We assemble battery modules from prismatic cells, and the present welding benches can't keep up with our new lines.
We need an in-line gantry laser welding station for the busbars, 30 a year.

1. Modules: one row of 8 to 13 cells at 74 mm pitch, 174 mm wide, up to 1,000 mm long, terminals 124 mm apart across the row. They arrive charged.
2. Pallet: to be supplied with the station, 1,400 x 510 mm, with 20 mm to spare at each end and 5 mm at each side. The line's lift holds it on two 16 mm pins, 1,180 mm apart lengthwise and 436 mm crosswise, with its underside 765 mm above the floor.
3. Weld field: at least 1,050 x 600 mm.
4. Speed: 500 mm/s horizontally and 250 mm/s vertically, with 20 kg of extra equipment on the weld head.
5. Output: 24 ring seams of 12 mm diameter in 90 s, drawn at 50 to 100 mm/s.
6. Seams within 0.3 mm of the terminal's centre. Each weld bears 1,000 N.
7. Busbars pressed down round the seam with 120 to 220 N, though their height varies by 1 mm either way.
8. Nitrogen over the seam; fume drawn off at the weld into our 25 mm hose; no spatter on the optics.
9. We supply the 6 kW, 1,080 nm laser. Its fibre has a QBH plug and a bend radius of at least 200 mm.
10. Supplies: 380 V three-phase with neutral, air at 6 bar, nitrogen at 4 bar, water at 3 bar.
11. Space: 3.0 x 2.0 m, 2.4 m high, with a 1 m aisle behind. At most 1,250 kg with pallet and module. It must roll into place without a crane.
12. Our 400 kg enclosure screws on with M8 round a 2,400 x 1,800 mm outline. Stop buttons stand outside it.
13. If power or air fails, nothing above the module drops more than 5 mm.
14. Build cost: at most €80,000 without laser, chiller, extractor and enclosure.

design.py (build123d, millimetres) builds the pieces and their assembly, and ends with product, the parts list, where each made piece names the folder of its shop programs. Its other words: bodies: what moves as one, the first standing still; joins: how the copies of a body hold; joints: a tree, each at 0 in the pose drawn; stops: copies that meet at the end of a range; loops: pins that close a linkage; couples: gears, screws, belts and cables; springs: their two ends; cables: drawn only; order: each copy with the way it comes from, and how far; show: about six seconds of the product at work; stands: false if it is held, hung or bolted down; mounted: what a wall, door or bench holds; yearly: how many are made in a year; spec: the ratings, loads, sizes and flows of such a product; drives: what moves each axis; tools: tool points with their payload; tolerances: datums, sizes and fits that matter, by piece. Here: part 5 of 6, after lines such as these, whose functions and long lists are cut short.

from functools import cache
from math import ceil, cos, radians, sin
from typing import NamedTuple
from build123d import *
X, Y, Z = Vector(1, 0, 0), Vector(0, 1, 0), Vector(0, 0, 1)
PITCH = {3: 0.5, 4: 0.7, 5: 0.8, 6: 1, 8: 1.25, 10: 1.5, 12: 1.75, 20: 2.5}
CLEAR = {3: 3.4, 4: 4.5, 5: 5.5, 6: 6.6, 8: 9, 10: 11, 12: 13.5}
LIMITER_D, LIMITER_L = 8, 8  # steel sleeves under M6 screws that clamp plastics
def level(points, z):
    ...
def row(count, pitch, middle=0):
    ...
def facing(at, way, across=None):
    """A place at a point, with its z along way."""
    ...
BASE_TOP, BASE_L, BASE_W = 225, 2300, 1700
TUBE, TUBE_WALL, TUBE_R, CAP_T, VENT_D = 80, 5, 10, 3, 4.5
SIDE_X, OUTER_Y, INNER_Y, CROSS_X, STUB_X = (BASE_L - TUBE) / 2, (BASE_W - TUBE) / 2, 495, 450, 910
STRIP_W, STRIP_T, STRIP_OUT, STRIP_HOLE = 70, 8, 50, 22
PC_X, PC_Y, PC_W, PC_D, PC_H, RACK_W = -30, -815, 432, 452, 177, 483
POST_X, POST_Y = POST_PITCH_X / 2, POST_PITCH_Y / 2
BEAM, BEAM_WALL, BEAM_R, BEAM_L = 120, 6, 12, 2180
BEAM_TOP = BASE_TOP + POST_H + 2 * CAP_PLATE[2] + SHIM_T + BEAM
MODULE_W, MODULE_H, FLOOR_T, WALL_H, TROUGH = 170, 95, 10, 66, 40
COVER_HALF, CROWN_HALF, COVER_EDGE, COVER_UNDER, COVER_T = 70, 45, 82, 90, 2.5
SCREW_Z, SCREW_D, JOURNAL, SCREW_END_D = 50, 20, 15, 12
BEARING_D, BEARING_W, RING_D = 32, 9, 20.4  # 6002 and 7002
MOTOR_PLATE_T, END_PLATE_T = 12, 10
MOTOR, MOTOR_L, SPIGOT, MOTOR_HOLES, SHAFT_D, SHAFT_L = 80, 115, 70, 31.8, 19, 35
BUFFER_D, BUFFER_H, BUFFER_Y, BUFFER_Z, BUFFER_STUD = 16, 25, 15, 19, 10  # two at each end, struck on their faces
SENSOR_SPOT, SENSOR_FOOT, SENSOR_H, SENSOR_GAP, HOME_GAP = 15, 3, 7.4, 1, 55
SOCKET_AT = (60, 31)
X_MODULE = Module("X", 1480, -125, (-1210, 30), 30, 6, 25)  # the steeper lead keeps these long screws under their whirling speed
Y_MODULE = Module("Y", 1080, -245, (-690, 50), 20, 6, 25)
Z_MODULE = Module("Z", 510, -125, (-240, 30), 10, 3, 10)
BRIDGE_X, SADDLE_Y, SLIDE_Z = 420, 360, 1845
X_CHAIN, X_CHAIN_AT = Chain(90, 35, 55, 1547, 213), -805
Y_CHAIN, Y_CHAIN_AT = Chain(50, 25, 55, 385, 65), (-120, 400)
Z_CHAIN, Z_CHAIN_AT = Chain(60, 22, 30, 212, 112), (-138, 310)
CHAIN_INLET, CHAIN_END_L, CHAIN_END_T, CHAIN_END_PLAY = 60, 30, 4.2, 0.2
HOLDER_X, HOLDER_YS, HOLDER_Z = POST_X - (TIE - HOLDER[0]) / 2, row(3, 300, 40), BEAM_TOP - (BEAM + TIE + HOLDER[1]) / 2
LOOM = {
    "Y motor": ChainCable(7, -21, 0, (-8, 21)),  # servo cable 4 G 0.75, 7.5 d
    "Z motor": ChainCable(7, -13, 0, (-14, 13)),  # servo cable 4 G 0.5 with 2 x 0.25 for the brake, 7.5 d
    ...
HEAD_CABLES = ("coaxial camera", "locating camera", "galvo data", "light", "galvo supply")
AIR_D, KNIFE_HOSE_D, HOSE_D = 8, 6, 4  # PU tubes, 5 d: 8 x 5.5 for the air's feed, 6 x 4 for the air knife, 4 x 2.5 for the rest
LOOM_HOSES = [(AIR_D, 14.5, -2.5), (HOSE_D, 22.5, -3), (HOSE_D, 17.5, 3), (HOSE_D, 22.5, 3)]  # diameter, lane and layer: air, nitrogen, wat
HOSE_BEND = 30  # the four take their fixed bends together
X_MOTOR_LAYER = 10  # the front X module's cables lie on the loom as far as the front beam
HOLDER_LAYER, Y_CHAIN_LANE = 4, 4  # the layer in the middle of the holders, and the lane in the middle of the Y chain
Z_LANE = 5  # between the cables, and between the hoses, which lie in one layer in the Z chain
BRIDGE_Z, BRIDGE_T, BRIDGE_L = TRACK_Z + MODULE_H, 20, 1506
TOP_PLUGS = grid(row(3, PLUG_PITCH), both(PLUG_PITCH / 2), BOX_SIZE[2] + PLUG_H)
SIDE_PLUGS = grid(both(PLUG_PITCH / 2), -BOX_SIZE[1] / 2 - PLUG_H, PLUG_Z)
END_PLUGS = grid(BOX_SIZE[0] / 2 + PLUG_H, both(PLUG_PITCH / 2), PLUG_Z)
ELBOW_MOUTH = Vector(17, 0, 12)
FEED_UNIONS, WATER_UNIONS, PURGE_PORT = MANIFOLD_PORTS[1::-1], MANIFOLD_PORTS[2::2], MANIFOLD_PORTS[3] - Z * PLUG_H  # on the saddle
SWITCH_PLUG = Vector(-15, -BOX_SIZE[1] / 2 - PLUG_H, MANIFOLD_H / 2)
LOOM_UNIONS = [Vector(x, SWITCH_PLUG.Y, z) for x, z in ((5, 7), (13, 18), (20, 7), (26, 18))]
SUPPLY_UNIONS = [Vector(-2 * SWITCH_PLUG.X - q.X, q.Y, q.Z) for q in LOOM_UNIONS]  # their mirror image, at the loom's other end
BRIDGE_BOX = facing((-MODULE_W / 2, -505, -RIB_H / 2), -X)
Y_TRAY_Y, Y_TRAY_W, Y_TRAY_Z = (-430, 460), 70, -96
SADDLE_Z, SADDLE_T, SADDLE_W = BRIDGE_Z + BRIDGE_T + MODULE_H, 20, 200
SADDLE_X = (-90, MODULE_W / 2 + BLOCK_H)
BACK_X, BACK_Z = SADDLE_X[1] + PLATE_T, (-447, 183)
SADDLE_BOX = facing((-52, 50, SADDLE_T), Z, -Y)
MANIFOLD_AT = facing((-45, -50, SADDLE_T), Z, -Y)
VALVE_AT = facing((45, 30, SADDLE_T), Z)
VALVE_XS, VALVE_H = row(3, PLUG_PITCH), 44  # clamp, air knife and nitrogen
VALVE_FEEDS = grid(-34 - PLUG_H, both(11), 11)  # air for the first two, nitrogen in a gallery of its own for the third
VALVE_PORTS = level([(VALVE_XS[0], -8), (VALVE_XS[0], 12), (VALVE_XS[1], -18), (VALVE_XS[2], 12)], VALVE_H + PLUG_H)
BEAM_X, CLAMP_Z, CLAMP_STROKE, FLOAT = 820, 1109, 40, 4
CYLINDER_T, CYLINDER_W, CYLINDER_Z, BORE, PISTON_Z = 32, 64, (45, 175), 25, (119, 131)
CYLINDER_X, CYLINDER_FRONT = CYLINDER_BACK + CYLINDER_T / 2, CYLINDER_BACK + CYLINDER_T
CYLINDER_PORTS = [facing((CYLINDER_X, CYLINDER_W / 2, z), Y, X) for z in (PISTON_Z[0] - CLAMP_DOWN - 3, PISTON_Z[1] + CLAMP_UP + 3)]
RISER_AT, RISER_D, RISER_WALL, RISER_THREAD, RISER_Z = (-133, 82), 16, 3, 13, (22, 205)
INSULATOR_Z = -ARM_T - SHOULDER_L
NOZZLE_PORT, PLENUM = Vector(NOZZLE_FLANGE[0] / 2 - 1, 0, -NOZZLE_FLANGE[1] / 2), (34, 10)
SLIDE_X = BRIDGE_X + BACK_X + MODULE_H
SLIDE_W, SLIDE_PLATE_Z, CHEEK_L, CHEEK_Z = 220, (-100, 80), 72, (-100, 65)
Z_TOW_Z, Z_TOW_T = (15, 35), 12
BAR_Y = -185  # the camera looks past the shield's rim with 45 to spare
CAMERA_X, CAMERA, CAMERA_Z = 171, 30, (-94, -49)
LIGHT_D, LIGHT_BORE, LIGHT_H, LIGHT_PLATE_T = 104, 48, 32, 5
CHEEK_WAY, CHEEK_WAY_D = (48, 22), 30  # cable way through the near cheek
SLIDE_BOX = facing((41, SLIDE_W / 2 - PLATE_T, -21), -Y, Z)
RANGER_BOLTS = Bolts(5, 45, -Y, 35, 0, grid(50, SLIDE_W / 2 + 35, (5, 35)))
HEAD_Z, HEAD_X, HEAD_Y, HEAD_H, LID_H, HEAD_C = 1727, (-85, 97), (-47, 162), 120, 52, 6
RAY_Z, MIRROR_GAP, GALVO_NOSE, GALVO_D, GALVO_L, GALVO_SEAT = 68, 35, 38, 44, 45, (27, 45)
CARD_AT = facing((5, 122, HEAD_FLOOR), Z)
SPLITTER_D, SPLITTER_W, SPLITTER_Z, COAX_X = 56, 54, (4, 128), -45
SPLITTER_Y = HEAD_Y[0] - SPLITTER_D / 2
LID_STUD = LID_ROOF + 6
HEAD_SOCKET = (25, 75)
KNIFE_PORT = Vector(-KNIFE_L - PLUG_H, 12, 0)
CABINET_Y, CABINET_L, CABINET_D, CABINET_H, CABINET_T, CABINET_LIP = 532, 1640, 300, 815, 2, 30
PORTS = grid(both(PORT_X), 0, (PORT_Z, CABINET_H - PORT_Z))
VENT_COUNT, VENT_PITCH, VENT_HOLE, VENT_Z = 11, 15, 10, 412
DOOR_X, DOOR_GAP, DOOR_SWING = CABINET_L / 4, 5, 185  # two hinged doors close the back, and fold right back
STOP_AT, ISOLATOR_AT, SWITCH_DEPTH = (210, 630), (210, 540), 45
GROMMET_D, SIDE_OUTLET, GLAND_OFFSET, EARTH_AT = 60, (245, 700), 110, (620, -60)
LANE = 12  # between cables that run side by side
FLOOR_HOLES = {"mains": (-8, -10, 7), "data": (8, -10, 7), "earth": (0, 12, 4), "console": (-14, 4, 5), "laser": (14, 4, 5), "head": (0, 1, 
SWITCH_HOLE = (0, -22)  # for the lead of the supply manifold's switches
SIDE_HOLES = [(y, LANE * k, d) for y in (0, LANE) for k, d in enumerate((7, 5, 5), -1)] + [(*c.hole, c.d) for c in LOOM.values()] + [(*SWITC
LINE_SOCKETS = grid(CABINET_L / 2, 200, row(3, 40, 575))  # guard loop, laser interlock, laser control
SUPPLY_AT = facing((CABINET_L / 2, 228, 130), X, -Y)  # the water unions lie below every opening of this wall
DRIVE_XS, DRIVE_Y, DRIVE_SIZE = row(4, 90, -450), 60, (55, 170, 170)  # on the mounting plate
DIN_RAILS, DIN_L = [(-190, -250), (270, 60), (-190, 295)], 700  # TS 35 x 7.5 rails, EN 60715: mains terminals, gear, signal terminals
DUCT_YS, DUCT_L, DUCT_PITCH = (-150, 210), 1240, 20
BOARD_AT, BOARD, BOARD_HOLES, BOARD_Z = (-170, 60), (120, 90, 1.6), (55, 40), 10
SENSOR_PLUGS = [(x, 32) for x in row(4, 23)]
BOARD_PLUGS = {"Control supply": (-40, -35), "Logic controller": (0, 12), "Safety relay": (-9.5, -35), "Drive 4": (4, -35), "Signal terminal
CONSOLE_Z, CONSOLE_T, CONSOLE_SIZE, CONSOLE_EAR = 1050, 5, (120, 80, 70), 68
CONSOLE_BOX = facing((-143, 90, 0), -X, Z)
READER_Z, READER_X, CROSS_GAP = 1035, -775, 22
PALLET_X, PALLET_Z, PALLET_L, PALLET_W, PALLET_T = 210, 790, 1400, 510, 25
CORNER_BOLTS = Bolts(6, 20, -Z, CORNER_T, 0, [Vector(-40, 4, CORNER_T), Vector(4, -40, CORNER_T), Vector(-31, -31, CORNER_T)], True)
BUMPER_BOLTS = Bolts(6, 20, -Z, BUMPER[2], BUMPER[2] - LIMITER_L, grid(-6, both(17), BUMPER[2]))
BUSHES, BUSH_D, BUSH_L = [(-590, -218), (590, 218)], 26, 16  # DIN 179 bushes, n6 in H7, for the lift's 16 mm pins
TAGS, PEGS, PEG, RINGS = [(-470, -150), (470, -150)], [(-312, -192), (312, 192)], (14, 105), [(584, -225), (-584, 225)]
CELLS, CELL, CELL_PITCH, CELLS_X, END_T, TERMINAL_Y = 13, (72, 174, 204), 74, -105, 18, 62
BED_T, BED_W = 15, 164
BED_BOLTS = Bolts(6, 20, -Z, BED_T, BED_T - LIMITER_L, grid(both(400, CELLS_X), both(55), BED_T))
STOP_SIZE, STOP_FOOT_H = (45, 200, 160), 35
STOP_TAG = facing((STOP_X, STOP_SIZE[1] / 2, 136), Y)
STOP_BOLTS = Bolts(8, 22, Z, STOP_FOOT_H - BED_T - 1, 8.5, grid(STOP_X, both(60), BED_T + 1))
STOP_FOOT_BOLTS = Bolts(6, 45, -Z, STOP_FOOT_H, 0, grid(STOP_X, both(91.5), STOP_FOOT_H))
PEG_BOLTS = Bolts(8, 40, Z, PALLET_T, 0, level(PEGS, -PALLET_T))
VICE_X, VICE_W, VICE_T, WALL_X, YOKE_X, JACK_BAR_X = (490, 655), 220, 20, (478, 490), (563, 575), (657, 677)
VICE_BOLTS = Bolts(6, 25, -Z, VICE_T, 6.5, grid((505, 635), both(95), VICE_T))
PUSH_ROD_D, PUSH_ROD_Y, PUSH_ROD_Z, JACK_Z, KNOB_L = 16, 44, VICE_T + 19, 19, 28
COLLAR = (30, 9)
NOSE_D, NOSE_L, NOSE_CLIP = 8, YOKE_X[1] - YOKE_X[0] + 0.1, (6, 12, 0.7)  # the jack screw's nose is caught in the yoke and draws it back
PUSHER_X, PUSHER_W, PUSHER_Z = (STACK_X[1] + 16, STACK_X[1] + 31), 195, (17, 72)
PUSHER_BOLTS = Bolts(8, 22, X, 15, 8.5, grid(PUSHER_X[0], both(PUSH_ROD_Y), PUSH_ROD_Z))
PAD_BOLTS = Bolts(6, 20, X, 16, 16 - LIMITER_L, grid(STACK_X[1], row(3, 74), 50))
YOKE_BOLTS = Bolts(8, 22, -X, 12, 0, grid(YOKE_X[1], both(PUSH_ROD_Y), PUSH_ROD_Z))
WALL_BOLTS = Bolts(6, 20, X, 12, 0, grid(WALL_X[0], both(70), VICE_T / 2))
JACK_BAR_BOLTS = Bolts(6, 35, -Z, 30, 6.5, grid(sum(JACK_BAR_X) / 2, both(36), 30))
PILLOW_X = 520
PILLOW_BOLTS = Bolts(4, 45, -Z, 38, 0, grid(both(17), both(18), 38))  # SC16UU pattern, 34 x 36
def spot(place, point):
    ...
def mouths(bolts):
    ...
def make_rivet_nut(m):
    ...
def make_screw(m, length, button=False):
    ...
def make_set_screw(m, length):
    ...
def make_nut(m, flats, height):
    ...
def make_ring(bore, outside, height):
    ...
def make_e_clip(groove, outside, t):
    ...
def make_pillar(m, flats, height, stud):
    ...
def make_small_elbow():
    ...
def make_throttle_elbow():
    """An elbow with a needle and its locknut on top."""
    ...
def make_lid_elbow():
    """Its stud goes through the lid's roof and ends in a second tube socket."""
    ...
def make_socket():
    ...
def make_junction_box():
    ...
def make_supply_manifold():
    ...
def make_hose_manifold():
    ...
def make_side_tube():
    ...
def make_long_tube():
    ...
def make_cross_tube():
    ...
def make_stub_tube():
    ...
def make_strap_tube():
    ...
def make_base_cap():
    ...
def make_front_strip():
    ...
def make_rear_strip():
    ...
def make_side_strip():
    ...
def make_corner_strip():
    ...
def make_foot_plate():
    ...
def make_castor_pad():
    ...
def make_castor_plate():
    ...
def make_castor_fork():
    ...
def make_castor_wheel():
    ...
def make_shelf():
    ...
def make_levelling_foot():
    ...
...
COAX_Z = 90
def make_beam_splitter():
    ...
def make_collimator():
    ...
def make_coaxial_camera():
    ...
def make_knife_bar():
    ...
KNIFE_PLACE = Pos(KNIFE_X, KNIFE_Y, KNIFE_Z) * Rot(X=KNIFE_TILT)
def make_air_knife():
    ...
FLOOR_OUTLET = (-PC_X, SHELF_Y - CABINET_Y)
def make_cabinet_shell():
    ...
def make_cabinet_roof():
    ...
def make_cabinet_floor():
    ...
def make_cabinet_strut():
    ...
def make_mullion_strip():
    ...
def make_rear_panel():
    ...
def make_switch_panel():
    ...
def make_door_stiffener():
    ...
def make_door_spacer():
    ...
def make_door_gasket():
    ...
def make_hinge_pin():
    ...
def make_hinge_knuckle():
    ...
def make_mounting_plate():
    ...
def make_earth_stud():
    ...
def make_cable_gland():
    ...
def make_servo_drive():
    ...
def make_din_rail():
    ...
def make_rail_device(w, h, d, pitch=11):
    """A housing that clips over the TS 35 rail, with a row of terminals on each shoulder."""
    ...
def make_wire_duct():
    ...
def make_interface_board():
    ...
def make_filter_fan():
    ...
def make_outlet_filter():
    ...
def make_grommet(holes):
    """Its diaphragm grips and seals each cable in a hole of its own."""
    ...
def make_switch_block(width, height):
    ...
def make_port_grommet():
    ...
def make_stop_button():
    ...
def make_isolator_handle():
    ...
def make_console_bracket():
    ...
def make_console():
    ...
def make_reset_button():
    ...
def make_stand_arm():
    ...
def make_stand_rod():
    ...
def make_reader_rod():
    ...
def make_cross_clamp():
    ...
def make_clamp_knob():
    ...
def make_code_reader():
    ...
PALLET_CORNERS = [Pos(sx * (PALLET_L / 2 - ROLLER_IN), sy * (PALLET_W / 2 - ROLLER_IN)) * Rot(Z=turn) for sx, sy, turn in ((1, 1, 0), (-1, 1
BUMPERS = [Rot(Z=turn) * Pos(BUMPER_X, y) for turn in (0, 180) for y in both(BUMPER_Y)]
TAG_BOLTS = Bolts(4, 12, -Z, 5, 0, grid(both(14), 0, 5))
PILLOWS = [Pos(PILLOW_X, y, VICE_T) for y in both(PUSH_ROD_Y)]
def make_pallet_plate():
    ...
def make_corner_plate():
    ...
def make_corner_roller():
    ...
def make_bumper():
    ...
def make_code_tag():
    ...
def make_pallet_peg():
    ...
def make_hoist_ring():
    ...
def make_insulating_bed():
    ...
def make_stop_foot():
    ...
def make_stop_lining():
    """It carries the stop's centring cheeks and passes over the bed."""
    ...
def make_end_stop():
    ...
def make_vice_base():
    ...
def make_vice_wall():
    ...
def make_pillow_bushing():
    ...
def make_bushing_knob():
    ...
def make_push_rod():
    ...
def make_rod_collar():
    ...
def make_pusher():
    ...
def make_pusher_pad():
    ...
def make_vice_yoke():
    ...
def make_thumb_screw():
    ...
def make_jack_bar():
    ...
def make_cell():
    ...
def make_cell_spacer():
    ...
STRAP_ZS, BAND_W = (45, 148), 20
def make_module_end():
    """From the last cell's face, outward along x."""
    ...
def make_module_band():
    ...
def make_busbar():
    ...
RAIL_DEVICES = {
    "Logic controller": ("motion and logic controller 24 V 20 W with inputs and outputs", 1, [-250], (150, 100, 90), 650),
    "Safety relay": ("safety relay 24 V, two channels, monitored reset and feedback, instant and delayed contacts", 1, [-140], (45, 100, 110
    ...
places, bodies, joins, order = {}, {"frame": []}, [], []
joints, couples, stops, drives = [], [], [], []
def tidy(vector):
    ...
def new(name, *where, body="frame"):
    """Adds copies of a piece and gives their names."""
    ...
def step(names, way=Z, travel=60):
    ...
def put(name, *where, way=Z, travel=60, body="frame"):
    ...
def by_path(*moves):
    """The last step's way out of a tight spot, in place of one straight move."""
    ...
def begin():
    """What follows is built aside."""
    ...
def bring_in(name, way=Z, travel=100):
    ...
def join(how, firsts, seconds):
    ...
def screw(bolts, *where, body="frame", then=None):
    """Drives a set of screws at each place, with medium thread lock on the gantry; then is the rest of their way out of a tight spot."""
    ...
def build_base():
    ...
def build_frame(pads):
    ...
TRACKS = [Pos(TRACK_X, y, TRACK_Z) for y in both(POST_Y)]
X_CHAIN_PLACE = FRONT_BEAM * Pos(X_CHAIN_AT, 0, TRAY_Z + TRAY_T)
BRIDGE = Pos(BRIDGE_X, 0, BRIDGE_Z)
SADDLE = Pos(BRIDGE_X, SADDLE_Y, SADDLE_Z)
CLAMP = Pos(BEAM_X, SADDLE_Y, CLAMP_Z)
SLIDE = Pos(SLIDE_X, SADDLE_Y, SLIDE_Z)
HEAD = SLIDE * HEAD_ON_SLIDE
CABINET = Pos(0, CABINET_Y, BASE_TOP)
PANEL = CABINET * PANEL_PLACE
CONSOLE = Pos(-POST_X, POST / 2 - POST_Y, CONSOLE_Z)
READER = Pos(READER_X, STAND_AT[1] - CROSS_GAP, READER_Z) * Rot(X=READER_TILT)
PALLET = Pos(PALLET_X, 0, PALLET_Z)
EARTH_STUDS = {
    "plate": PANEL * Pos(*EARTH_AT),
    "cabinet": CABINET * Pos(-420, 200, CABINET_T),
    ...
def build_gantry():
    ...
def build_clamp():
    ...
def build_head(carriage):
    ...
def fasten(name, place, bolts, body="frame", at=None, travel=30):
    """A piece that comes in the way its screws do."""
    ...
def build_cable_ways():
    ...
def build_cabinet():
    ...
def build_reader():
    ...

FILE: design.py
def build_pallet():
    begin()
    plate = put("Pallet plate", PALLET)
    join("press", put("Locating bush", *[PALLET * Pos(q) for q in level(BUSHES, -PALLET_T)], way=-Z), plate)
    corners = [PALLET * corner for corner in PALLET_CORNERS]
    for name, where, bolts in (("Corner plate", corners, CORNER_BOLTS), ("Bumper", [PALLET * b for b in BUMPERS], BUMPER_BOLTS), ("Code tag", [PALLET * Pos(*q) for q in TAGS], TAG_BOLTS)):
        put(name, *where)
        screw(bolts, *where)
    put("Corner roller", *corners, way=-Z)
    put("Hoist ring", *[PALLET * Pos(*q) for q in RINGS])
    put("Pallet peg", *[PALLET * Pos(*q) for q in PEGS])
    screw(PEG_BOLTS, PALLET)
    begin()
    put("End stop", PALLET)
    fasten("Stop foot", PALLET, STOP_BOLTS)
    fasten("Code tag", PALLET * STOP_TAG, TAG_BOLTS)
    join("glue", put("Stop lining", PALLET, way=X), ["End stop-1"])
    bring_in("stop")
    screw(STOP_FOOT_BOLTS, PALLET, then=Z * STOP_SIZE[2])
    fasten("Insulating bed", PALLET, BED_BOLTS)
    begin()
    put("Vice base", PALLET)
    fasten("Vice wall", PALLET, WALL_BOLTS)
    for place in PILLOWS:
        step(new("Pillow bushing", PALLET * place) + new("Bushing knob", PALLET * place * Pos(Z=PILLOW_BOLTS.grip)))
        screw(PILLOW_BOLTS, PALLET * place)
    for end in (PALLET * facing(q, X) for q in mouths(PUSHER_BOLTS)):
        put("Push rod", end, way=-X, travel=100, body="pusher")
        put("Rod collar", end, way=-X, body="pusher")
        put("Set screw", end * facing((0, PUSH_ROD_D / 2 + 8, COLLAR[1] / 2), Y), body="pusher")
    fasten("Pusher", PALLET, PUSHER_BOLTS, "pusher")
    fasten("Pusher pad", PALLET, PAD_BOLTS, "pusher")
    fasten("Vice yoke", PALLET, YOKE_BOLTS, "pusher")
    bring_in("end clamp")
    screw(VICE_BOLTS, PALLET)
    begin()
    put("Jack bar", PALLET)
    put("Thumb screw", PALLET * facing((YOKE_X[1], 0, JACK_Z), X), way=-X, body="jack screw")
    bring_in("jack")
    by_path(X * (NOSE_L + 4), Z * 100)
    screw(JACK_BAR_BOLTS, PALLET)
    put("Nose clip", PALLET * facing((YOKE_X[1] - NOSE_L, 0, JACK_Z), -X, -Z), body="jack screw")
    opening = WALL_X[0] - PUSHER_X[1] - COLLAR[1]
    turns = 360 * opening / PITCH[10]
    joints.append({"name": "jack screw", "type": "screw", "on": "frame", "moves": "jack screw", "at": tidy(spot(PALLET, (sum(JACK_BAR_X) / 2, 0, JACK_Z))), "axis": tidy(X), "pitch": PITCH[10], "range": [0, turns]})
    joints.append({"name": "pusher", "type": "slide", "on": "frame", "moves": "pusher", "at": tidy(spot(PALLET, (PILLOW_X, PUSH_ROD_Y, PUSH_ROD_Z))), "axis": tidy(X), "range": [0, opening]})
    stops.append({"joint": "pusher", "at": 0, "between": ["Pusher pad-1", "Module end-1"]})
    stops.append({"joint": "pusher", "at": opening, "between": ["Rod collar-1", "Vice wall-1"]})
    stack, reach = PALLET * Pos(CELLS_X, 0, BED_T), (CELLS - 1) * CELL_PITCH / 2 + CELL[0] / 2
    gaps = row(CELLS - 1, CELL_PITCH)
    step(
        new("Cell", *[stack * Pos(x, 0) for x in row(CELLS, CELL_PITCH)])
        + new("Cell spacer", *[stack * Pos(x, 0) for x in gaps])
        + new("Module end", *[stack * Rot(Z=turn) * Pos(reach, 0) for turn in (0, 180)])
        + new("Lower band", stack * Pos(Z=STRAP_ZS[0]))
        + new("Upper band", stack * Pos(Z=STRAP_ZS[1]))
        + new("Busbar", *[stack * Pos(x, TERMINAL_Y * (-1) ** (k + 1), CELL[2] + 3) for k, x in enumerate(gaps)]),
        travel=200,
    )
    bring_in("pallet", -X, 2200)


build_frame(build_base())
z_carriage = build_gantry()
build_clamp()
build_head(z_carriage)
build_cable_ways()
build_cabinet()
build_reader()
build_pallet()


# ======== Cables and hoses

cables = []
POWER, SIGNAL, CONTROL, HOSE = "#a4a8c0 rubber", "#b4b8cc rubber", "#2848a8 rubber", "#b7c4e4 plastic"
MAINS, NEUTRAL, EARTH = "black rubber", "#60a0e0 rubber", "#98b818 rubber"


def lay(d, finish, *legs, bend=5):
    """A cable along legs of (body, corners); it bends at each corner and flexes from one leg to the next."""
    through = []
    for body, corners in legs:
        points = [Vector(q) for q in corners]
        runs = [b - a for a, b in zip(points, points[1:])]
        room = [run.length * (0.98 if k in (0, len(runs) - 1) else 0.495) for k, run in enumerate(runs)]
        ways = [run.normalized() for run in runs]
        marks = [(points[0], ways[0])]
        for k, corner in enumerate(points[1:-1]):
            r = min(bend * d, room[k], room[k + 1])
            marks += [(corner - ways[k] * r, ways[k]), (corner + ways[k + 1] * r, ways[k + 1])]
        through += [[body, tidy(q), tidy(way)] for q, way in marks + [(points[-1], ways[-1])]]
    cables.append({"d": d, "finish": finish, "through": through})


def walk(start, *moves):
    """Corners from start: each move is an axis and the coordinate to go to, or a point."""
    points = [Vector(start)]
    for move in moves:
        if isinstance(move, tuple) and len(move) == 2:
            axis, to = move
            points.append(points[-1] + axis * (to - points[-1].dot(axis)))
        else:
            points.append(Vector(move))
    return points


def module_plugs(at):
    """The motor's power and encoder plugs and the sensors' socket."""
    return [spot(at, (MOTOR_PLATE_T + x, 11, SCREW_Z + MOTOR / 2 + 8)) for x in MOTOR_PLUGS] + [spot(at, (MOTOR_PLATE_T + 24, *SOCKET_AT))]


DEVICES = {name + " 2" * k: (DIN_RAILS[rail][0] + x, DIN_RAILS[rail][1], size) for name, (_, rail, xs, size, _) in RAIL_DEVICES.items() for k, x in enumerate(xs)}
DEVICES |= {f"Drive {k + 1}": (x, DRIVE_Y, DRIVE_SIZE) for k, x in enumerate(DRIVE_XS)}
DEVICES["Board"] = (*BOARD_AT, (BOARD[0], BOARD[1], BOARD_Z + BOARD[2] + 6))


def front_of(device, dx=0, dy=0):
    x, y, size = DEVICES[device]
    return spot(PANEL, (x + dx, y + dy, size[2] + 12 * device.startswith("Drive")))

def wire_cabinet():
    every_drive = [f"Drive {k}" for k in (1, 2, 3, 4)]
    mains = [("Supply terminals", "Earth terminals"), ("Circuit breaker", "Contactor"), ("Contactor", "Contactor 2"), ("Drive 3", "Terminal block"), ("Drive 4", "Terminal block")]
    mains += [("Control breaker", other) for other in ("Circuit breaker", "Control supply", "Scanner supply", "Terminal block")] + [("Contactor 2", drive) for drive in every_drive]
    loads, bars = ["Control supply", "Scanner supply", *every_drive, "Terminal block"], {"Earth terminals": EARTH, "Neutral terminals": NEUTRAL}
    mains += [(bar, load) for bar in bars for load in loads] + [("Neutral terminals", "Supply terminals")]
    control = [("Fuse terminals", "Logic controller"), ("Scanner supply", "Signal terminals"), ("Logic controller", "Signal terminals"), ("Logic controller", "Drive 4"), *zip(every_drive, every_drive[1:])]
    control += [(drive, "Signal terminals") for drive in every_drive[2:]] + [("Safety relay", other) for other in ("Fuse terminals", "Logic controller", "Contactor", "Contactor 2", *every_drive)]
    control += [("Control supply", "Fuse terminals"), ("Fuse terminals", "Signal terminals")]

    def slot(x):
        return round(x / DUCT_PITCH) * DUCT_PITCH

    def into_duct(name, lane, z, spread=0):
        """On the long terminal blocks the leads spread over two slots."""
        x, y, size = DEVICES[name]
        if name in (*bars, "Terminal block"):
            x += spread * DUCT_PITCH
        return walk((slot(x), y + (size[1] if lane > y else -size[1]) / 2, z), (Y, lane))

    for finish, duct, links in zip((MAINS, CONTROL), DUCT_YS, (mains, control)):
        for k, link in enumerate(links):
            start, end = (into_duct(name, duct - 14 + 5 * (k // 5), 15 + 5 * (k % 5), k // 5 % 2) for name in link)
            lay(4.5, bars.get(link[0], finish), ("frame", [spot(PANEL, q) for q in start + end[::-1]]), bend=3)
    for k, (name, (x, y)) in enumerate([*BOARD_PLUGS.items(), *[("Signal terminals", plug) for plug in SENSOR_PLUGS[2:]]]):
        plug, end = Vector(BOARD_AT[0] + x, BOARD_AT[1] + y, DEVICES["Board"][2][2]), into_duct(name, DUCT_YS[1] + 8 + 5 * (k // 5), 15 + 5 * (k % 5))
        start = walk(plug, (Z, 45 + 5 * (k % 3)), (slot(plug.X), DUCT_YS[1] - 60, 45 + 5 * (k % 3)), (Y, end[1].Y))
        lay(4.5, CONTROL, ("frame", [spot(PANEL, q) for q in start + end[::-1]]), bend=3)

    outlet, under, rear = spot(CABINET, (*FLOOR_OUTLET, 0)), BASE_TOP - TUBE - 8, PC_Y + PC_D
    guard, interlock, laser = (spot(CABINET, q - X * 10) for q in LINE_SOCKETS)

    def through_floor(name, finish, before, *after):
        x, y, d = FLOOR_HOLES[name]
        lay(d, finish, ("frame", before + walk((outlet.X + x, outlet.Y + y, before[-1].Z), *after)))

    def onto_door(d, finish, start, side, k, end, *last):
        """It rises beside the hinges in a slack bow."""
        x, y, low = side * (768 - 9 * k), CABINET_Y + 250, BASE_TOP + 30
        fixed = walk(start, (Y, y - 9 * k), (Z, low), (X, x), (Z, low + 90), (x, y - 9 * k - 45, low + 105))
        lay(d, finish, ("frame", fixed), ("switch panel" if side > 0 else "rear panel", walk((x, y - 25, end.Z - 90), (x, y + 20, end.Z - 75), (Z, end.Z), (X, end.X), *last)))

    lay(14, MAINS, ("frame", walk(front_of("Supply terminals", 0, -4), (Y, outlet.Y), (Z, under - 26), (Y, BASE_W / 2 + STRIP_OUT))))
    stop, switch = (spot(CABINET, (DOOR_X + x, 0, z)) for x, z in (STOP_AT, ISOLATOR_AT))
    for k, start in enumerate((front_of("Supply terminals", -14, 8), front_of("Circuit breaker"))):
        onto_door(8, MAINS, start, 1, k, switch + Vector(24, 0, 10 - 20 * k))
    onto_door(5, SIGNAL, front_of("Safety relay", 0, -20), 1, 2, stop + X * 15)
    for k, (name, stud_at) in enumerate(EARTH_STUDS.items()):
        start, end = front_of("Earth terminals", 8 * k - 16), spot(stud_at, Z * 12)
        if "panel" in name:
            onto_door(4, EARTH, start, 1 if end.X > 0 else -1, 3, end, (Y, end.Y))
        elif name == "base":
            through_floor("earth", EARTH, walk(start, (Y, outlet.Y + 50), (Z, 290)), (Z, end.Z - 20), (X, end.X), (Y, end.Y), (Z, end.Z))
        else:
            lay(4, EARTH, ("frame", walk(start, *([(Y, end.Y), (X, end.X), (Z, end.Z)] if name == "cabinet" else [(Y, outlet.Y + 30), (Z, end.Z), (X, end.X), (Y, end.Y)]))))
    fan = spot(CABINET, (CABINET_T + 55 - CABINET_L / 2, CABINET_D / 2, VENT_Z))
    lay(4, SIGNAL, ("frame", walk(front_of("Fuse terminals"), (Y, fan.Y + 20), (Z, fan.Z), (X, fan.X))))

    # The computer's supply and network, its scanner card's line that fires the laser, and its lines to the galvo driver and the cameras
    starts = {"mains": walk(front_of("Terminal block", 30), (Y, outlet.Y + 60), (Z, 310)), "data": walk(front_of("Logic controller"), (Y, outlet.Y + 40), (Z, 340)), "laser": walk(laser, (X, 690), (Z, 360))}
    starts["head"] = walk(front_of("Signal terminals", 80), (Y, outlet.Y + 75), (Z, 325))
    for k, (name, before) in enumerate(starts.items()):
        through_floor(name, SIGNAL, before, (Z, under), (X, -CROSS_X - TUBE / 2 - 8 - 8 * k), (Y, rear + 70 - 8 * k), (X, PC_X - 135 - 20 * k), (Z, BASE_TOP + 80), (Y, rear))

    # The stop loop's other members
    for k, socket in enumerate((guard, interlock)):
        lay(5, SIGNAL, ("frame", walk(front_of("Safety relay", 16 * k - 8, 20), (Y, socket.Y + 20), (Z, socket.Z), (X, socket.X - 80), socket - X * 40, socket)))
    gland = spot(CONSOLE * CONSOLE_BOX, (-CONSOLE_SIZE[0] / 2, 0, CONSOLE_SIZE[2] / 2))
    along_post = [(Y, -INNER_Y - TUBE / 2 - 5), (X, -POST_X - 50), (Z, BASE_TOP + 60), (Y, CONSOLE.position.Y + 4), (Z, gland.Z - 70), (X, gland.X), (Y, gland.Y), (Z, gland.Z)]
    through_floor("console", SIGNAL, walk(front_of("Safety relay", 12), (Y, outlet.Y + 45), (Z, 275)), (Z, under - 10), (Y, INNER_Y), (X, -SIDE_X), *along_post)
    port = spot(CABINET, PORTS[1])
    lay(5, SIGNAL, ("frame", walk(front_of("Logic controller", 40), (Y, CABINET_Y + 155), (Z, port.Z), (X, port.X), (Y, port.Y - 25), spot(READER, (port.X - READER_X, 0, -32)))))


def round_chain(chain, place, lane):
    """Along the fixed run, round the bend at the chain's own radius and a little way into the towed run."""
    centre, turn = place * Pos(0, lane, chain.height / 2 + chain.radius), 30
    corner = -Z * chain.radius / cos(radians(turn / 2))
    return [spot(centre * Rot(Y=a + turn / 2), corner) for a in range(0, 180, turn)] + [spot(centre, (5, 0, chain.radius))]


def abreast(corners, across, lane, layer):
    """The corners of one cable of a flat loom that bends at these corners; at its start the lanes are counted along across."""
    ways = [(b - a).normalized() for a, b in zip(corners, corners[1:])]
    offset = across * lane + ways[0].cross(across) * layer
    points = [corners[0] + offset]
    for corner, before, after in zip(corners[1:], ways, ways[1:]):
        mitre = before + after
        early = offset.dot(mitre) / before.dot(mitre)
        points.append(corner + offset - before * early)
        offset -= mitre * early
    return points + [corners[-1] + offset]


def spots(place, points):
    return [spot(place, q) for q in points]


OUTLET = spot(CABINET, (CABINET_L / 2, *SIDE_OUTLET))
RISER_X, BESIDE_BEAM = OUTLET.X + 46, BEAM / 2 + 8 - POST_Y


def to_front():
    """The loom's way under the post's cap and the right tie, and up the front beam's inner face, outside the head's reach."""
    z = HOLDER_Z - HOLDER_LAYER
    rear = [(Z, BEAM_TOP - 190), (Y, 525), (X, HOLDER_X), (Y, 430), (Z, z)]
    front = [(Y, -430), (890, -530, z), (Y, BESIDE_BEAM), (Z, BEAM_TOP - 35), (X, 810)]
    return walk(OUTLET + Vector(58, -X_MOTOR_LAYER, 200), *rear, *front)


def through_x_chain(lane, layer):
    """A cable's corners on the frame, and on the bridge from the chain's towed end down to the deck."""
    bend, inlet_x = round_chain(X_CHAIN, X_CHAIN_PLACE, 0), X_CHAIN_AT + X_CHAIN.fixed - CHAIN_INLET + 18
    inlet, fixed = Vector(inlet_x, bend[0].Y, bend[0].Z), to_front()[:-1]
    fixed += walk(fixed[-1], (X, inlet_x + 6), (Z, BEAM_TOP + 35), (Y, inlet.Y), (Z, inlet.Z))[1:]
    twist = spot(Pos((fixed[-2] + inlet) / 2) * Rot(Z=45), (lane, layer, 0))  # the loom makes a quarter turn as it rises into the chain
    towed = walk((BRIDGE_X - 20, bend[-1].Y, bend[-1].Z), (X, BRIDGE_X + 62), (Y, BRIDGE_BOX.position.Y - 53), (Z, BRIDGE_Z + BRIDGE_T + 35), (X, BRIDGE_X))
    return abreast(fixed, X, lane, layer)[:-1] + [twist] + abreast([inlet - Z, inlet] + bend, Y, lane, layer)[1:], abreast(towed, Y, lane, layer)[:-1]


def through_y_chain(start, lane, layer):
    """A cable's legs on frame and bridge, and where it leaves the Y chain's towed end."""
    fixed, towed = through_x_chain(lane, layer)
    bend = round_chain(Y_CHAIN, BRIDGE * Y_CHAIN_PLACE, Y_CHAIN_LANE)
    bend = abreast([bend[0] - Y * Y_CHAIN.fixed] + bend, -X, lane, layer)[1:]
    down = walk(towed[-1], (X, bend[0].X), (Z, bend[0].Z))[1:]
    return [("frame", start + fixed), ("bridge", towed + down + bend)], Vector(bend[-1].X, SADDLE_Y - 25, bend[-1].Z)


def from_terminals(name):
    """A cable of the loom, from its terminals out through the side grommet."""
    cable = LOOM[name]
    hole, riser = OUTLET + Vector(0, *cable.hole), (X, to_front()[0].X + cable.lane)
    if "motor" in name:
        return walk(front_of("Terminal block", -cable.lane), (Y, OUTLET.Y - 34), (Z, hole.Z), hole - X * 80, riser)
    start = front_of("Signal terminals", 8 * cable.layer + 2 * cable.lane)
    return walk(start, (start.X, hole.Y, hole.Z), riser)


def wire_gantry():
    # X motors and sensors
    for tier, track in enumerate(TRACKS):
        for k, plug in zip((-1, 0, 1), module_plugs(track)):
            start = front_of(f"Drive {tier + 1}", -2 + 8 * k, 57 + 38 * k) if k < 1 else front_of("Board", *SENSOR_PLUGS[tier])
            out = walk(start, (Y, OUTLET.Y + LANE * tier), (Z, OUTLET.Z + LANE * k), (X, RISER_X - LANE * k))
            out += walk(out[-1], (Z, BEAM_TOP - BEAM / 2 + LANE * k))[1:] if tier else abreast(to_front(), X, -LANE * k, X_MOTOR_LAYER)
            rise = plug.X + 40 * (k > 0)
            along = [(X, rise)] if tier or k < 0 else [(X, 680), (rise, BESIDE_BEAM, out[-1].Z)]
            last = [(Z, plug.Z), (Y, plug.Y)] if k < 1 else [(Z, BEAM_TOP + 5), (rise, plug.Y, plug.Z), plug]
            lay(7 if k < 0 else 5, POWER if k < 0 else SIGNAL, ("frame", out + walk(out[-1], *along, *last)[1:]))

    # Through the X chain to the bridge's junction box
    bridge_box, saddle_box = BRIDGE * BRIDGE_BOX, SADDLE * SADDLE_BOX
    for name, finish, plug in zip(("Y encoder", "Y motor"), (SIGNAL, POWER), spots(bridge_box, SIDE_PLUGS)):
        d, lane, layer, _ = LOOM[name]
        fixed, towed = through_x_chain(lane, layer)
        lay(d, finish, ("frame", from_terminals(name) + fixed), ("bridge", towed + walk((plug.X, plug.Y, towed[-1].Z), plug)))

    # Through the X and Y chains to the saddle's junction box
    plugs = spots(saddle_box, [*SIDE_PLUGS, TOP_PLUGS[4]])
    for name, finish, plug, rise in zip(("Z motor", "Z encoder", "valves"), (POWER, SIGNAL, SIGNAL), plugs, (0, 0, 35)):
        d, lane, layer, _ = LOOM[name]
        legs, towed = through_y_chain(from_terminals(name), lane, layer)
        up = walk(towed, (Y, SADDLE_Y - 65 - layer), (Z, SADDLE_Z - 24 + layer), (Y, plug.Y), (Z, plug.Z + rise), (X, plug.X))
        lay(d, finish, *legs, ("saddle", up + [plug] if rise else up))

    # The hoses run unbroken from manifold to manifold, and enter no junction box.
    supplies = spots(CABINET * SUPPLY_AT, SUPPLY_UNIONS)
    for (d, lane, layer), supply, end in zip(LOOM_HOSES, supplies, spots(SADDLE * MANIFOLD_AT, LOOM_UNIONS)):
        riser = abreast(to_front(), X, lane, layer)[0]
        legs, towed = through_y_chain(walk(supply, (Z, supply.Z + 50), (riser.X, riser.Y, supply.Z + 190)), lane, layer)
        lay(d, HOSE, *legs, ("saddle", walk(towed, (Y, end.Y), (Z, end.Z), end)), bend=HOSE_BEND / d)

    # The supply manifold's pressure and flow switches
    hole, plug = OUTLET + Vector(0, *SWITCH_HOLE), spot(CABINET * SUPPLY_AT, SWITCH_PLUG)
    inside = [(Y, OUTLET.Y - LANE), (Z, hole.Z), (X, hole.X - 160), hole - X * 80]
    lay(5, SIGNAL, ("frame", walk(front_of("Logic controller", -40), *inside, (X, RISER_X - LANE), (Z, plug.Z + 80), plug + Z * 25, plug)))

    # Y and Z motors and sensors
    on_bridge, on_saddle = spots(bridge_box, TOP_PLUGS), spots(saddle_box, TOP_PLUGS)
    for k, y_plug, z_plug, z_start in zip((-1, 0, 1), module_plugs(BRIDGE * Y_ON_BRIDGE), module_plugs(SADDLE * Z_ON_SADDLE), (on_saddle[2], on_saddle[0], on_saddle[5])):
        d, finish, s = (7, POWER, -LANE) if k < 0 else (5, SIGNAL, LANE * k)
        last = [(Y, y_plug.Y), (X, y_plug.X)] if k < 1 else [(Y, y_plug.Y + 30), (X, y_plug.X), (Y, y_plug.Y)]
        lay(d, finish, ("bridge", walk(on_bridge[2 * k + 2], (X, bridge_box.position.X - Y_TRAY_W - 14 - 8 * k), (Y, 530 - s), (Z, y_plug.Z), *last)))
        last = [(Z, z_plug.Z), (X, z_plug.X), (Y, z_plug.Y + 22)] if k < 1 else [(Z, z_plug.Z - 60), (Y, z_plug.Y), (Z, z_plug.Z + 20), (X, z_plug.X), (Z, z_plug.Z)]
        lay(d, finish, ("saddle", walk(z_start, (Z, SADDLE_Z + 170), (X, BRIDGE_X + SADDLE_X[1] - 8), *last)))

    # Limit and home sensors inside the modules
    for module, at, body in ((X_MODULE, TRACKS[0], "frame"), (X_MODULE, TRACKS[1], "frame"), (Y_MODULE, BRIDGE * Y_ON_BRIDGE, "bridge"), (Z_MODULE, SADDLE * Z_ON_SADDLE, "saddle")):
        for k, place in enumerate(sensor_places(module)):
            tail, turn = (spot(place, (SENSOR_SPOT + x, 0, 1.5)) for x in (4, 28))
            lead = walk(tail, turn, (Y, TROUGH - 2), (X, turn.X + 20), (turn.X + 40, TROUGH - 2, tail.Z + 3 * k + 3), (X, -4 - 3 * k), (Z, SOCKET_AT[1] - 3 + 3 * k), (Y, SOCKET_AT[0]), (X, 2))
            lay(2.5, "black rubber", (body, spots(at, lead)))

    # The valves' lead, their feeds of air and of nitrogen, air to both ends of the cylinder, nitrogen to the nozzle, and the piston switches
    valves, side = spots(SADDLE * VALVE_AT, VALVE_PORTS), SADDLE_Y + SADDLE_W / 2 + 16
    inlet, coils = spot(CLAMP, (RISER_AT[0], RISER_AT[1] + 34, RISER_Z[1] + 38)), spot(SADDLE * VALVE_AT, (VALVE_XS[0] - 9, 14, 34))
    lay(4, SIGNAL, ("saddle", walk(on_saddle[3], (Z, coils.Z + 40), coils + Vector(-22, 0, 40), (Z, coils.Z), coils)))
    for d, start, feed in zip((AIR_D, HOSE_D), spots(SADDLE * MANIFOLD_AT, FEED_UNIONS), spots(SADDLE * VALVE_AT, VALVE_FEEDS)):
        over = start.Z + 35
        lay(d, HOSE, ("saddle", walk(start, (Z, over), (feed.X - 25, feed.Y, over), (Z, feed.Z), feed)))

    def down_the_back(start, k, *moves):
        return walk(start, (Z, SADDLE_Z + 140 + 5 * k), (Y, side), (X, BRIDGE_X + BACK_X + 5 * k), *moves)

    for k, port in enumerate(spot(CLAMP * place, ELBOW_MOUTH) for place in CYLINDER_PORTS):
        lay(HOSE_D, HOSE, ("saddle", down_the_back(valves[1 - k], k, (Z, port.Z), (X, port.X + 16), (Y, port.Y), port)))
    lay(HOSE_D, HOSE, ("saddle", down_the_back(valves[3], 2, (Z, inlet.Z + 70), (X, inlet.X - 90))), ("clamp", [inlet + Z * 10, inlet]))
    switch = spot(CLAMP, (CYLINDER_X + 10, CYLINDER_W / 2 - 3, 80))
    lay(4, SIGNAL, ("saddle", down_the_back(on_saddle[1], -1, (Z, switch.Z), (X, switch.X + 4), (Y, switch.Y + 30), switch + Y * 10, switch)))
    port = spot(CLAMP * Pos(Z=INSULATOR_Z) * facing(NOZZLE_PORT, X, Y), ELBOW_MOUTH)
    lay(HOSE_D, HOSE, ("clamp", walk(spot(CLAMP, (*RISER_AT, -22)), (Z, port.Z), (X, BEAM_X - 20))), ("nozzle", [port + Y * 10, port]))


def wire_head():
    plugs, over = spots(SLIDE * SLIDE_BOX, TOP_PLUGS), HEAD_Z + HEAD_H + LID_H + ELBOW_MOUTH.Z

    def on_slide(d, finish, start, *moves):
        lay(d, finish, ("slide", walk(start, *moves)))

    def through_z_chain(d, finish, before, lane, offset, *moves, legs=(), layer=0):
        """Under the mast, through the chain and the near cheek."""
        bend, way = round_chain(Z_CHAIN, SADDLE * Z_CHAIN_PLACE, lane), spot(SLIDE, (CHEEK_WAY[0] + offset[0], 0, CHEEK_WAY[1] + offset[1]))
        under = [(Y, bend[0].Y), (Z, SADDLE_Z + SADDLE_T + 10 - layer)]
        out = before + walk(before[-1], *(under[::-1] if legs else under), (X, bend[0].X))[1:] + bend
        tow = walk((bend[-1].X, bend[-1].Y, SLIDE_Z + Z_TOW_Z[1]), (Z, SLIDE_Z - 25), (X, SLIDE_X - 30), (SLIDE_X + 5, bend[-1].Y - 17, way.Z), (X, way.X), *moves)
        lay(d, finish, *legs, ("saddle", out), ("slide", tow))

    # Five cables run unbroken through all three chains, two to the cameras and three to the slide's junction box.
    cameras = spot(HEAD, (COAX_X, SPLITTER_Y, COAX_Z + 54)), spot(SLIDE, (CAMERA_X, BAR_Y, CAMERA_Z[1] + 12))
    ends = [[(Y, SADDLE_Y - 40 + 8 * k), (Z, over + 14 + 8 * k), (end.X, end.Y, over + 14 + 8 * k), end] for k, end in enumerate(cameras)]
    ends += [[(Y, SADDLE_Y - 30), plug - Y * 30, plug] for plug in (plugs[5], plugs[4], plugs[2])]
    for k, (name, end) in enumerate(zip(HEAD_CABLES, ends)):
        d, lane, layer, _ = LOOM[name]
        legs, towed = through_y_chain(from_terminals(name), lane, layer)
        through_z_chain(d, SIGNAL, walk(towed, (Y, SADDLE_Y - 85 - layer)), -2 - Z_LANE * k, (5, 10 - 5 * k), *end, legs=legs, layer=layer)

    # Water and air go straight to the lid and the knife.
    feed, back, purge = spots(SADDLE * MANIFOLD_AT, WATER_UNIONS + [PURGE_PORT + ELBOW_MOUTH])
    for k, (before, elbow) in enumerate(zip(([feed, feed + Z * 38], [purge], [back, back + Z * 28]), LID_ELBOWS)):
        mouth = spot(HEAD * elbow, ELBOW_MOUTH)
        through_z_chain(HOSE_D, HOSE, before, 6 + Z_LANE * k, (-5, 8 - 5 * k), (Y, SADDLE_Y - 70 + 6 * k), (Z, over), (X, BEAM_X - 56 - 6 * k), (Y, mouth.Y), mouth)
    start, knife = spot(SADDLE * VALVE_AT, VALVE_PORTS[2]), spot(HEAD * KNIFE_PLACE, KNIFE_PORT)
    through_z_chain(KNIFE_HOSE_D, HOSE, walk(start, start + Z * 24, (X, BRIDGE_X - 20)), 7 + Z_LANE * 3, (-5, -8), (Y, SADDLE_Y - 70), (Z, HEAD_Z - 8), (Y, knife.Y), (X, knife.X - 22), (Z, knife.Z), knife)

    plug = spot(HEAD, (HEAD_X[0] - 24, *HEAD_SOCKET))
    on_slide(7, SIGNAL, plugs[1], (Y, plug.Y), plug)
    light, ranger = spot(SLIDE * LIGHT_PLACE, (0, LIGHT_D / 2, -12)), spot(SLIDE, (RANGER_BOLTS.points[0].X, SLIDE_W / 2, 84))
    on_slide(4, SIGNAL, plugs[3], (Y, SADDLE_Y - 88), (Z, light.Z), (X, light.X), light)
    on_slide(4, SIGNAL, spot(SLIDE * SLIDE_BOX, END_PLUGS[0]), (Z, ranger.Z), (Y, ranger.Y))

    # Inside the head: water from the lid's sockets to the bracket, socket to driver, driver to galvanometers
    for elbow, water in zip(LID_ELBOWS[::2], WATER_PORTS):
        end = spot(HEAD * facing(water, Z, Y), ELBOW_MOUTH)
        on_slide(HOSE_D, HOSE, spot(HEAD * elbow, -Z * LID_STUD), (Z, end.Z), end + Y * 14, end)
    card = [spot(HEAD * CARD_AT, (x, -6, 68)) for x in (-22, -14, 18)]
    on_slide(4, SIGNAL, plug + X * 34, (X, plug.X + 54), (Y, card[0].Y - 18), (X, card[0].X), card[0])
    upright, lying = (spot(HEAD * place, Z * (GALVO_SEAT[1] + GALVO_L)) for place in GALVOS)
    on_slide(3, SIGNAL, card[1], (Y, card[1].Y - 13), (Z, lying.Z), (Y, lying.Y))
    on_slide(3, SIGNAL, card[2], (Y, card[2].Y - 16), (upright.X + 5, card[2].Y - 30, upright.Z - 10), (Y, upright.Y + GALVO_D / 2))


wire_cabinet()
wire_gantry()
wire_head()


def copies(name, piece):
    return [place * piece for place in places[name]]


if __name__ == "__main__":
    assembly = Compound(
        children=[
            *copies("Side tube", make_side_tube()),  # Side tube
            *copies("Long tube", make_long_tube()),  # Long tube
            *copies("Strap tube", make_strap_tube()),  # Strap tube
            *copies("Cross tube", make_cross_tube()),  # Cross tube
            *copies("Earth stud", make_earth_stud()),  # Earth stud
            *copies("Stub tube", make_stub_tube()),  # Stub tube
            *copies("Base cap", make_base_cap()),  # Base cap
            *copies("Foot plate", make_foot_plate()),  # Foot plate
            *copies("Castor pad", make_castor_pad()),  # Castor pad
            *copies("Corner strip", make_corner_strip()),  # Corner strip
            *copies("Post pad", make_post_pad()),  # Post pad
            *copies("Front strip", make_front_strip()),  # Front strip
            *copies("Rear strip", make_rear_strip()),  # Rear strip
            *copies("Side strip", make_side_strip()),  # Side strip
            *copies("Shelf", make_shelf()),  # Shelf
            *copies("Rivet nut M5", make_rivet_nut(5)),  # Rivet nut M5
            *copies("Castor plate", make_castor_plate()),  # Castor plate
            *copies("Castor fork", make_castor_fork()),  # Castor fork
            *copies("Castor wheel", make_castor_wheel()),  # Castor wheel
            *copies("Levelling foot", make_levelling_foot()),  # Levelling foot
            *copies("Foot sole", make_foot_sole()),  # Foot sole
            *copies("Foot locknut", make_nut(20, 30, 10)),  # Foot locknut
            *copies("Rivet nut M10", make_rivet_nut(10)),  # Rivet nut M10
            *copies("Anchor sole", make_anchor_sole()),  # Anchor sole
            *copies("Anchor back", make_anchor_back()),  # Anchor back
            *copies("Anchor rib", make_anchor_rib()),  # Anchor rib
            *copies("Post foot", make_post_foot()),  # Post foot
            *copies("Post tube", make_post_tube()),  # Post tube
            *copies("Post cap", make_post_cap()),  # Post cap
            *copies("Gusset", make_gusset()),  # Gusset
            *copies("Reader post tube", make_reader_post_tube()),  # Reader post tube
            *copies("Console bracket", make_console_bracket()),  # Console bracket
            *copies("Post shim", make_post_shim()),  # Post shim
            *copies("Front beam", make_front_beam()),  # Front beam
            *copies("Front track pad", make_track_pad()),  # Front track pad
            *copies("Front beam cap", make_beam_cap()),  # Front beam cap
            *copies("Front tie pad", make_tie_pad()),  # Front tie pad
            *copies("Front beam pad", make_beam_pad()),  # Front beam pad
            *copies("Rear beam", make_rear_beam()),  # Rear beam
            *copies("Track pad", make_track_pad()),  # Track pad
            *copies("Beam cap", make_beam_cap()),  # Beam cap
            *copies("Tie pad", make_tie_pad()),  # Tie pad
            *copies("Beam pad", make_beam_pad()),  # Beam pad
            *copies("Tie tube", make_tie_tube()),  # Tie tube
            *copies("Tie flange", make_tie_flange()),  # Tie flange
            *copies("Tie shim", make_tie_shim()),  # Tie shim
            *copies("X body", make_x_body()),  # X body
            *copies("X rail", make_rail(X_MODULE)),  # X rail
            *copies("Guide block", make_guide_block()),  # Guide block
            *copies("Block nipple", make_block_nipple()),  # Block nipple
            *copies("Buffer", make_buffer()),  # Buffer
            *copies("Buffer spacer", make_pillar(6, 10, buffer_spacer(Y_MODULE), BUFFER_STUD)),  # Buffer spacer
            *copies("Limit sensor", make_limit_sensor()),  # Limit sensor
            *copies("X ball screw", make_ball_screw(X_MODULE)),  # X ball screw
            *copies("X ball nut", make_ball_nut()),  # X ball nut
            *copies("Nut bracket", make_nut_bracket()),  # Nut bracket
            *copies("Sensor flag", make_sensor_flag()),  # Sensor flag
            *copies("Fixed bearing block", make_fixed_bearing_block()),  # Fixed bearing block
            *copies("Thrust bearing inner ring", make_ring(JOURNAL, RING_D, BEARING_W)),  # Thrust bearing inner ring
            *copies("Thrust bearing outer ring", make_ring(RING_D + 0.1, BEARING_D, BEARING_W)),  # Thrust bearing outer ring
            *copies("Bearing retainer", make_bearing_retainer()),  # Bearing retainer
            *copies("Bearing locknut", make_nut(JOURNAL, 22, 10)),  # Bearing locknut
            *copies("Support bearing inner ring", make_ring(JOURNAL, RING_D, BEARING_W)),  # Support bearing inner ring
            *copies("Support bearing outer ring", make_ring(RING_D + 0.1, BEARING_D, BEARING_W)),  # Support bearing outer ring
            *copies("E clip", make_e_clip(12, 23, 1.3)),  # E clip
            *copies("Support bearing block", make_support_bearing_block()),  # Support bearing block
            *copies("Coupling", make_coupling()),  # Coupling
            *copies("Carriage", make_carriage()),  # Carriage
            *copies("Cover glide", make_cover_glide()),  # Cover glide
            *copies("Cover pillar", make_pillar(4, 7, COVER_UNDER - FLOOR_T, 8)),  # Cover pillar
            *copies("End plate", make_end_plate()),  # End plate
            *copies("Motor plate", make_motor_plate()),  # Motor plate
            *copies("Panel socket", make_socket()),  # Panel socket
            *copies("Servo motor", make_servo_motor()),  # Servo motor
            *copies("Servo rotor", make_servo_rotor()),  # Servo rotor
            *copies("X cover", make_x_cover()),  # X cover
            *copies("End seal", make_end_seal()),  # End seal
            *copies("Bridge plate", make_bridge_plate()),  # Bridge plate
            *copies("Tray rib", make_tray_rib()),  # Tray rib
            *copies("Bridge rib", make_bridge_rib()),  # Bridge rib
            *copies("Bridge sole", make_bridge_sole()),  # Bridge sole
            *copies("Y rail", make_rail(Y_MODULE)),  # Y rail

            *copies("Y body", make_y_body()),  # Y body
            *copies("Y ball screw", make_ball_screw(Y_MODULE)),  # Y ball screw
            *copies("Y ball nut", make_ball_nut()),  # Y ball nut
            *copies("Y cover", make_y_cover()),  # Y cover
            *copies("Saddle plate", make_saddle_plate()),  # Saddle plate
            *copies("Saddle knee", make_saddle_knee()),  # Saddle knee
            *copies("Back plate", make_back_plate()),  # Back plate
            *copies("Z body", make_z_body()),  # Z body
            *copies("Z rail", make_rail(Z_MODULE)),  # Z rail
            *copies("Z ball screw", make_ball_screw(Z_MODULE)),  # Z ball screw
            *copies("Z ball nut", make_ball_nut()),  # Z ball nut
            *copies("Brake servo motor", make_servo_motor()),  # Brake servo motor
            *copies("Brake servo rotor", make_servo_rotor()),  # Brake servo rotor
            *copies("Z cover", make_z_cover()),  # Z cover
            *copies("Hanger side", make_hanger_side()),  # Hanger side
            *copies("Hanger front", make_hanger_front()),  # Hanger front
            *copies("Drop plate", make_drop_plate()),  # Drop plate
            *copies("Clamp cylinder", make_clamp_cylinder()),  # Clamp cylinder
            *copies("Clamp piston", make_clamp_piston()),  # Clamp piston
            *copies("Small elbow", make_small_elbow()),  # Small elbow
            *copies("Throttle elbow", make_throttle_elbow()),  # Throttle elbow
            *copies("Clamp arm", make_clamp_arm()),  # Clamp arm
            *copies("Chimney", make_chimney()),  # Chimney
            *copies("Suction elbow", make_suction_elbow()),  # Suction elbow
            *copies("Shield", make_shield()),  # Shield
            *copies("Hose cuff", make_hose_cuff()),  # Hose cuff
            *copies("Riser union", make_riser_union()),  # Riser union
            *copies("Gas riser", make_gas_riser()),  # Gas riser
            *copies("Flow valve", make_flow_valve()),  # Flow valve
            *copies("Insulator", make_insulator()),  # Insulator
            *copies("Nozzle", make_nozzle()),  # Nozzle
            *copies("Nozzle liner", make_nozzle_liner()),  # Nozzle liner
            *copies("Shoulder screw", make_shoulder_screw()),  # Shoulder screw
            *copies("Nozzle spring", make_nozzle_spring()),  # Nozzle spring
            *copies("Slide plate", make_slide_plate()),  # Slide plate
            *copies("Near cheek", make_near_cheek()),  # Near cheek
            *copies("Far cheek", make_far_cheek()),  # Far cheek
            *copies("Junction box", make_junction_box()),  # Junction box
            *copies("Head housing", make_head_housing()),  # Head housing
            *copies("Scan lens", make_scan_lens()),  # Scan lens
            *copies("Galvo bracket", make_galvo_bracket()),  # Galvo bracket
            *copies("Water plug", make_water_plug()),  # Water plug
            *copies("Galvanometer", make_galvanometer()),  # Galvanometer
            *copies("Scan mirror", make_scan_mirror()),  # Scan mirror
            *copies("Set screw", make_set_screw(5, 8)),  # Set screw
            *copies("Galvo driver", make_galvo_driver()),  # Galvo driver
            *copies("Head vent", make_head_vent()),  # Head vent
            *copies("Lid seal", make_lid_seal()),  # Lid seal
            *copies("Head lid", make_head_lid()),  # Head lid
            *copies("Lid elbow", make_lid_elbow()),  # Lid elbow
            *copies("Head plate", make_head_plate()),  # Head plate
            *copies("Beam splitter", make_beam_splitter()),  # Beam splitter
            *copies("Collimator", make_collimator()),  # Collimator
            *copies("Coaxial camera", make_coaxial_camera()),  # Coaxial camera
            *copies("Knife bar", make_knife_bar()),  # Knife bar
            *copies("Air knife", make_air_knife()),  # Air knife
            *copies("Z tow arm", make_z_tow_arm()),  # Z tow arm
            *copies("Range sensor", make_range_sensor()),  # Range sensor
            *copies("Camera standoff", make_camera_standoff()),  # Camera standoff
            *copies("Camera bar", make_camera_bar()),  # Camera bar
            *copies("Camera mount", make_camera_mount()),  # Camera mount
            *copies("Locating camera", make_locating_camera()),  # Locating camera
            *copies("Light plate", make_light_plate()),  # Light plate
            *copies("Ring light", make_ring_light()),  # Ring light
            *copies("Light diffuser", make_ring(LIGHT_BORE, LIGHT_D, 10)),  # Light diffuser
            *copies("Valve island", make_valve_island()),  # Valve island
            *copies("Hose manifold", make_hose_manifold()),  # Hose manifold
            *copies("Chain mast", make_chain_mast()),  # Chain mast
            *copies("Cable holder", make_cable_holder()),  # Cable holder
            *copies("Y tray", make_y_tray()),  # Y tray
            *copies("Tray stand", make_tray_stand()),  # Tray stand
            *copies("X tray", make_x_tray()),  # X tray
            *copies("X cable chain", make_chain(X_CHAIN)),  # X cable chain
            *copies("X tow bracket", make_x_tow_bracket()),  # X tow bracket
            *copies("X chain end", make_x_chain_end()),  # X chain end
            *copies("Y cable chain", make_chain(Y_CHAIN)),  # Y cable chain
            *copies("Y chain end", make_chain_end(Y_CHAIN)),  # Y chain end
            *copies("Z cable chain", make_chain(Z_CHAIN)),  # Z cable chain
            *copies("Z chain end", make_chain_end(Z_CHAIN)),  # Z chain end
            *copies("Y tow bracket", make_y_tow_bracket()),  # Y tow bracket
            *copies("Cabinet shell", make_cabinet_shell()),  # Cabinet shell
            *copies("Cabinet floor", make_cabinet_floor()),  # Cabinet floor
            *copies("Cabinet roof", make_cabinet_roof()),  # Cabinet roof
            *copies("Cabinet strut", make_cabinet_strut()),  # Cabinet strut
            *copies("Rivet nut M4", make_rivet_nut(4)),  # Rivet nut M4
            *copies("Rivet nut M6", make_rivet_nut(6)),  # Rivet nut M6
            *copies("Mounting plate", make_mounting_plate()),  # Mounting plate
            *copies("Wire duct", make_wire_duct()),  # Wire duct
            *copies("Servo drive", make_servo_drive()),  # Servo drive
            *copies("DIN rail", make_din_rail()),  # DIN rail
            *copies("Logic controller", make_rail_device(*RAIL_DEVICES["Logic controller"][3])),  # Logic controller
            *copies("Safety relay", make_rail_device(*RAIL_DEVICES["Safety relay"][3])),  # Safety relay
            *copies("Scanner supply", make_rail_device(*RAIL_DEVICES["Scanner supply"][3])),  # Scanner supply
            *copies("Control supply", make_rail_device(*RAIL_DEVICES["Control supply"][3])),  # Control supply
            *copies("Contactor", make_rail_device(*RAIL_DEVICES["Contactor"][3])),  # Contactor
            *copies("Control breaker", make_rail_device(*RAIL_DEVICES["Control breaker"][3])),  # Control breaker
            *copies("Circuit breaker", make_rail_device(*RAIL_DEVICES["Circuit breaker"][3])),  # Circuit breaker
            *copies("Supply terminals", make_rail_device(*RAIL_DEVICES["Supply terminals"][3])),  # Supply terminals
            *copies("Earth terminals", make_rail_device(*RAIL_DEVICES["Earth terminals"][3])),  # Earth terminals
            *copies("Neutral terminals", make_rail_device(*RAIL_DEVICES["Neutral terminals"][3])),  # Neutral terminals
            *copies("Terminal block", make_rail_device(*RAIL_DEVICES["Terminal block"][3])),  # Terminal block
            *copies("Signal terminals", make_rail_device(*RAIL_DEVICES["Signal terminals"][3])),  # Signal terminals
            *copies("Fuse terminals", make_rail_device(*RAIL_DEVICES["Fuse terminals"][3])),  # Fuse terminals
            *copies("Board pillar", make_pillar(3, 5.5, BOARD_Z, 6)),  # Board pillar
            *copies("Interface board", make_interface_board()),  # Interface board
            *copies("Filter fan", make_filter_fan()),  # Filter fan
            *copies("Outlet filter", make_outlet_filter()),  # Outlet filter
            *copies("Socket nut", make_nut(12, 18, 6)),  # Socket nut
            *copies("Supply manifold", make_supply_manifold()),  # Supply manifold
            *copies("Cable gland", make_cable_gland()),  # Cable gland
            *copies("Gland nut", make_nut(20, 26, 6)),  # Gland nut
            *copies("Grommet", make_grommet(FLOOR_HOLES.values())),  # Grommet
            *copies("Side grommet", make_grommet(SIDE_HOLES)),  # Side grommet
            *copies("Port grommet", make_port_grommet()),  # Port grommet
            *copies("Rear panel", make_rear_panel()),  # Rear panel
            *copies("Switch panel", make_switch_panel()),  # Switch panel
            *copies("Mullion strip", make_mullion_strip()),  # Mullion strip
            *copies("Door stiffener", make_door_stiffener()),  # Door stiffener
            *copies("Door gasket", make_door_gasket()),  # Door gasket
            *copies("Door spacer", make_door_spacer()),  # Door spacer
            *copies("Hinge pin", make_hinge_pin()),  # Hinge pin
            *copies("Hinge knuckle", make_hinge_knuckle()),  # Hinge knuckle
            *copies("Stop button", make_stop_button()),  # Stop button
            *copies("Stop contacts", make_switch_block(30, 42)),  # Stop contacts
            *copies("Isolator handle", make_isolator_handle()),  # Isolator handle
            *copies("Main switch", make_switch_block(48, 48)),  # Main switch
            *copies("Console", make_console()),  # Console
            *copies("Reset button", make_reset_button()),  # Reset button
            *copies("Computer", make_computer()),  # Computer
            *copies("Computer handle", make_computer_handle()),  # Computer handle
            *copies("Strap", make_strap()),  # Strap
            *copies("Stand arm", make_stand_arm()),  # Stand arm
            *copies("Cross clamp", make_cross_clamp()),  # Cross clamp
            *copies("Clamp knob", make_clamp_knob()),  # Clamp knob
            *copies("Stand rod", make_stand_rod()),  # Stand rod
            *copies("Reader rod", make_reader_rod()),  # Reader rod
            *copies("Code reader", make_code_reader()),  # Code reader
            *copies("Pallet plate", make_pallet_plate()),  # Pallet plate
            *copies("Locating bush", make_ring(16, BUSH_D + 0.03, BUSH_L)),  # Locating bush
            *copies("Corner plate", make_corner_plate()),  # Corner plate
            *copies("Bumper", make_bumper()),  # Bumper
            *copies("Compression limiter", make_ring(CLEAR[6], LIMITER_D - 0.04, LIMITER_L)),  # Compression limiter
            *copies("Code tag", make_code_tag()),  # Code tag
            *copies("Corner roller", make_corner_roller()),  # Corner roller
            *copies("Hoist ring", make_hoist_ring()),  # Hoist ring
            *copies("Pallet peg", make_pallet_peg()),  # Pallet peg
            *copies("End stop", make_end_stop()),  # End stop
            *copies("Stop foot", make_stop_foot()),  # Stop foot
            *copies("Stop lining", make_stop_lining()),  # Stop lining
            *copies("Insulating bed", make_insulating_bed()),  # Insulating bed
            *copies("Vice base", make_vice_base()),  # Vice base
            *copies("Vice wall", make_vice_wall()),  # Vice wall
            *copies("Pillow bushing", make_pillow_bushing()),  # Pillow bushing
            *copies("Bushing knob", make_bushing_knob()),  # Bushing knob
            *copies("Rod collar", make_rod_collar()),  # Rod collar
            *copies("Push rod", make_push_rod()),  # Push rod
            *copies("Pusher", make_pusher()),  # Pusher
            *copies("Pusher pad", make_pusher_pad()),  # Pusher pad
            *copies("Vice yoke", make_vice_yoke()),  # Vice yoke
            *copies("Jack bar", make_jack_bar()),  # Jack bar
            *copies("Thumb screw", make_thumb_screw()),  # Thumb screw
            *copies("Nose clip", make_e_clip(*NOSE_CLIP)),  # Nose clip
            *copies("Cell", make_cell()),  # Cell
            *copies("Cell spacer", make_cell_spacer()),  # Cell spacer
            *copies("Module end", make_module_end()),  # Module end
            *copies("Lower band", make_module_band()),  # Lower band
            *copies("Upper band", make_module_band()),  # Upper band
            *copies("Busbar", make_busbar()),  # Busbar
            *copies("Button screw M4x6", make_screw(4, 6, True)),  # Button screw M4x6
            *copies("Button screw M4x10", make_screw(4, 10, True)),  # Button screw M4x10
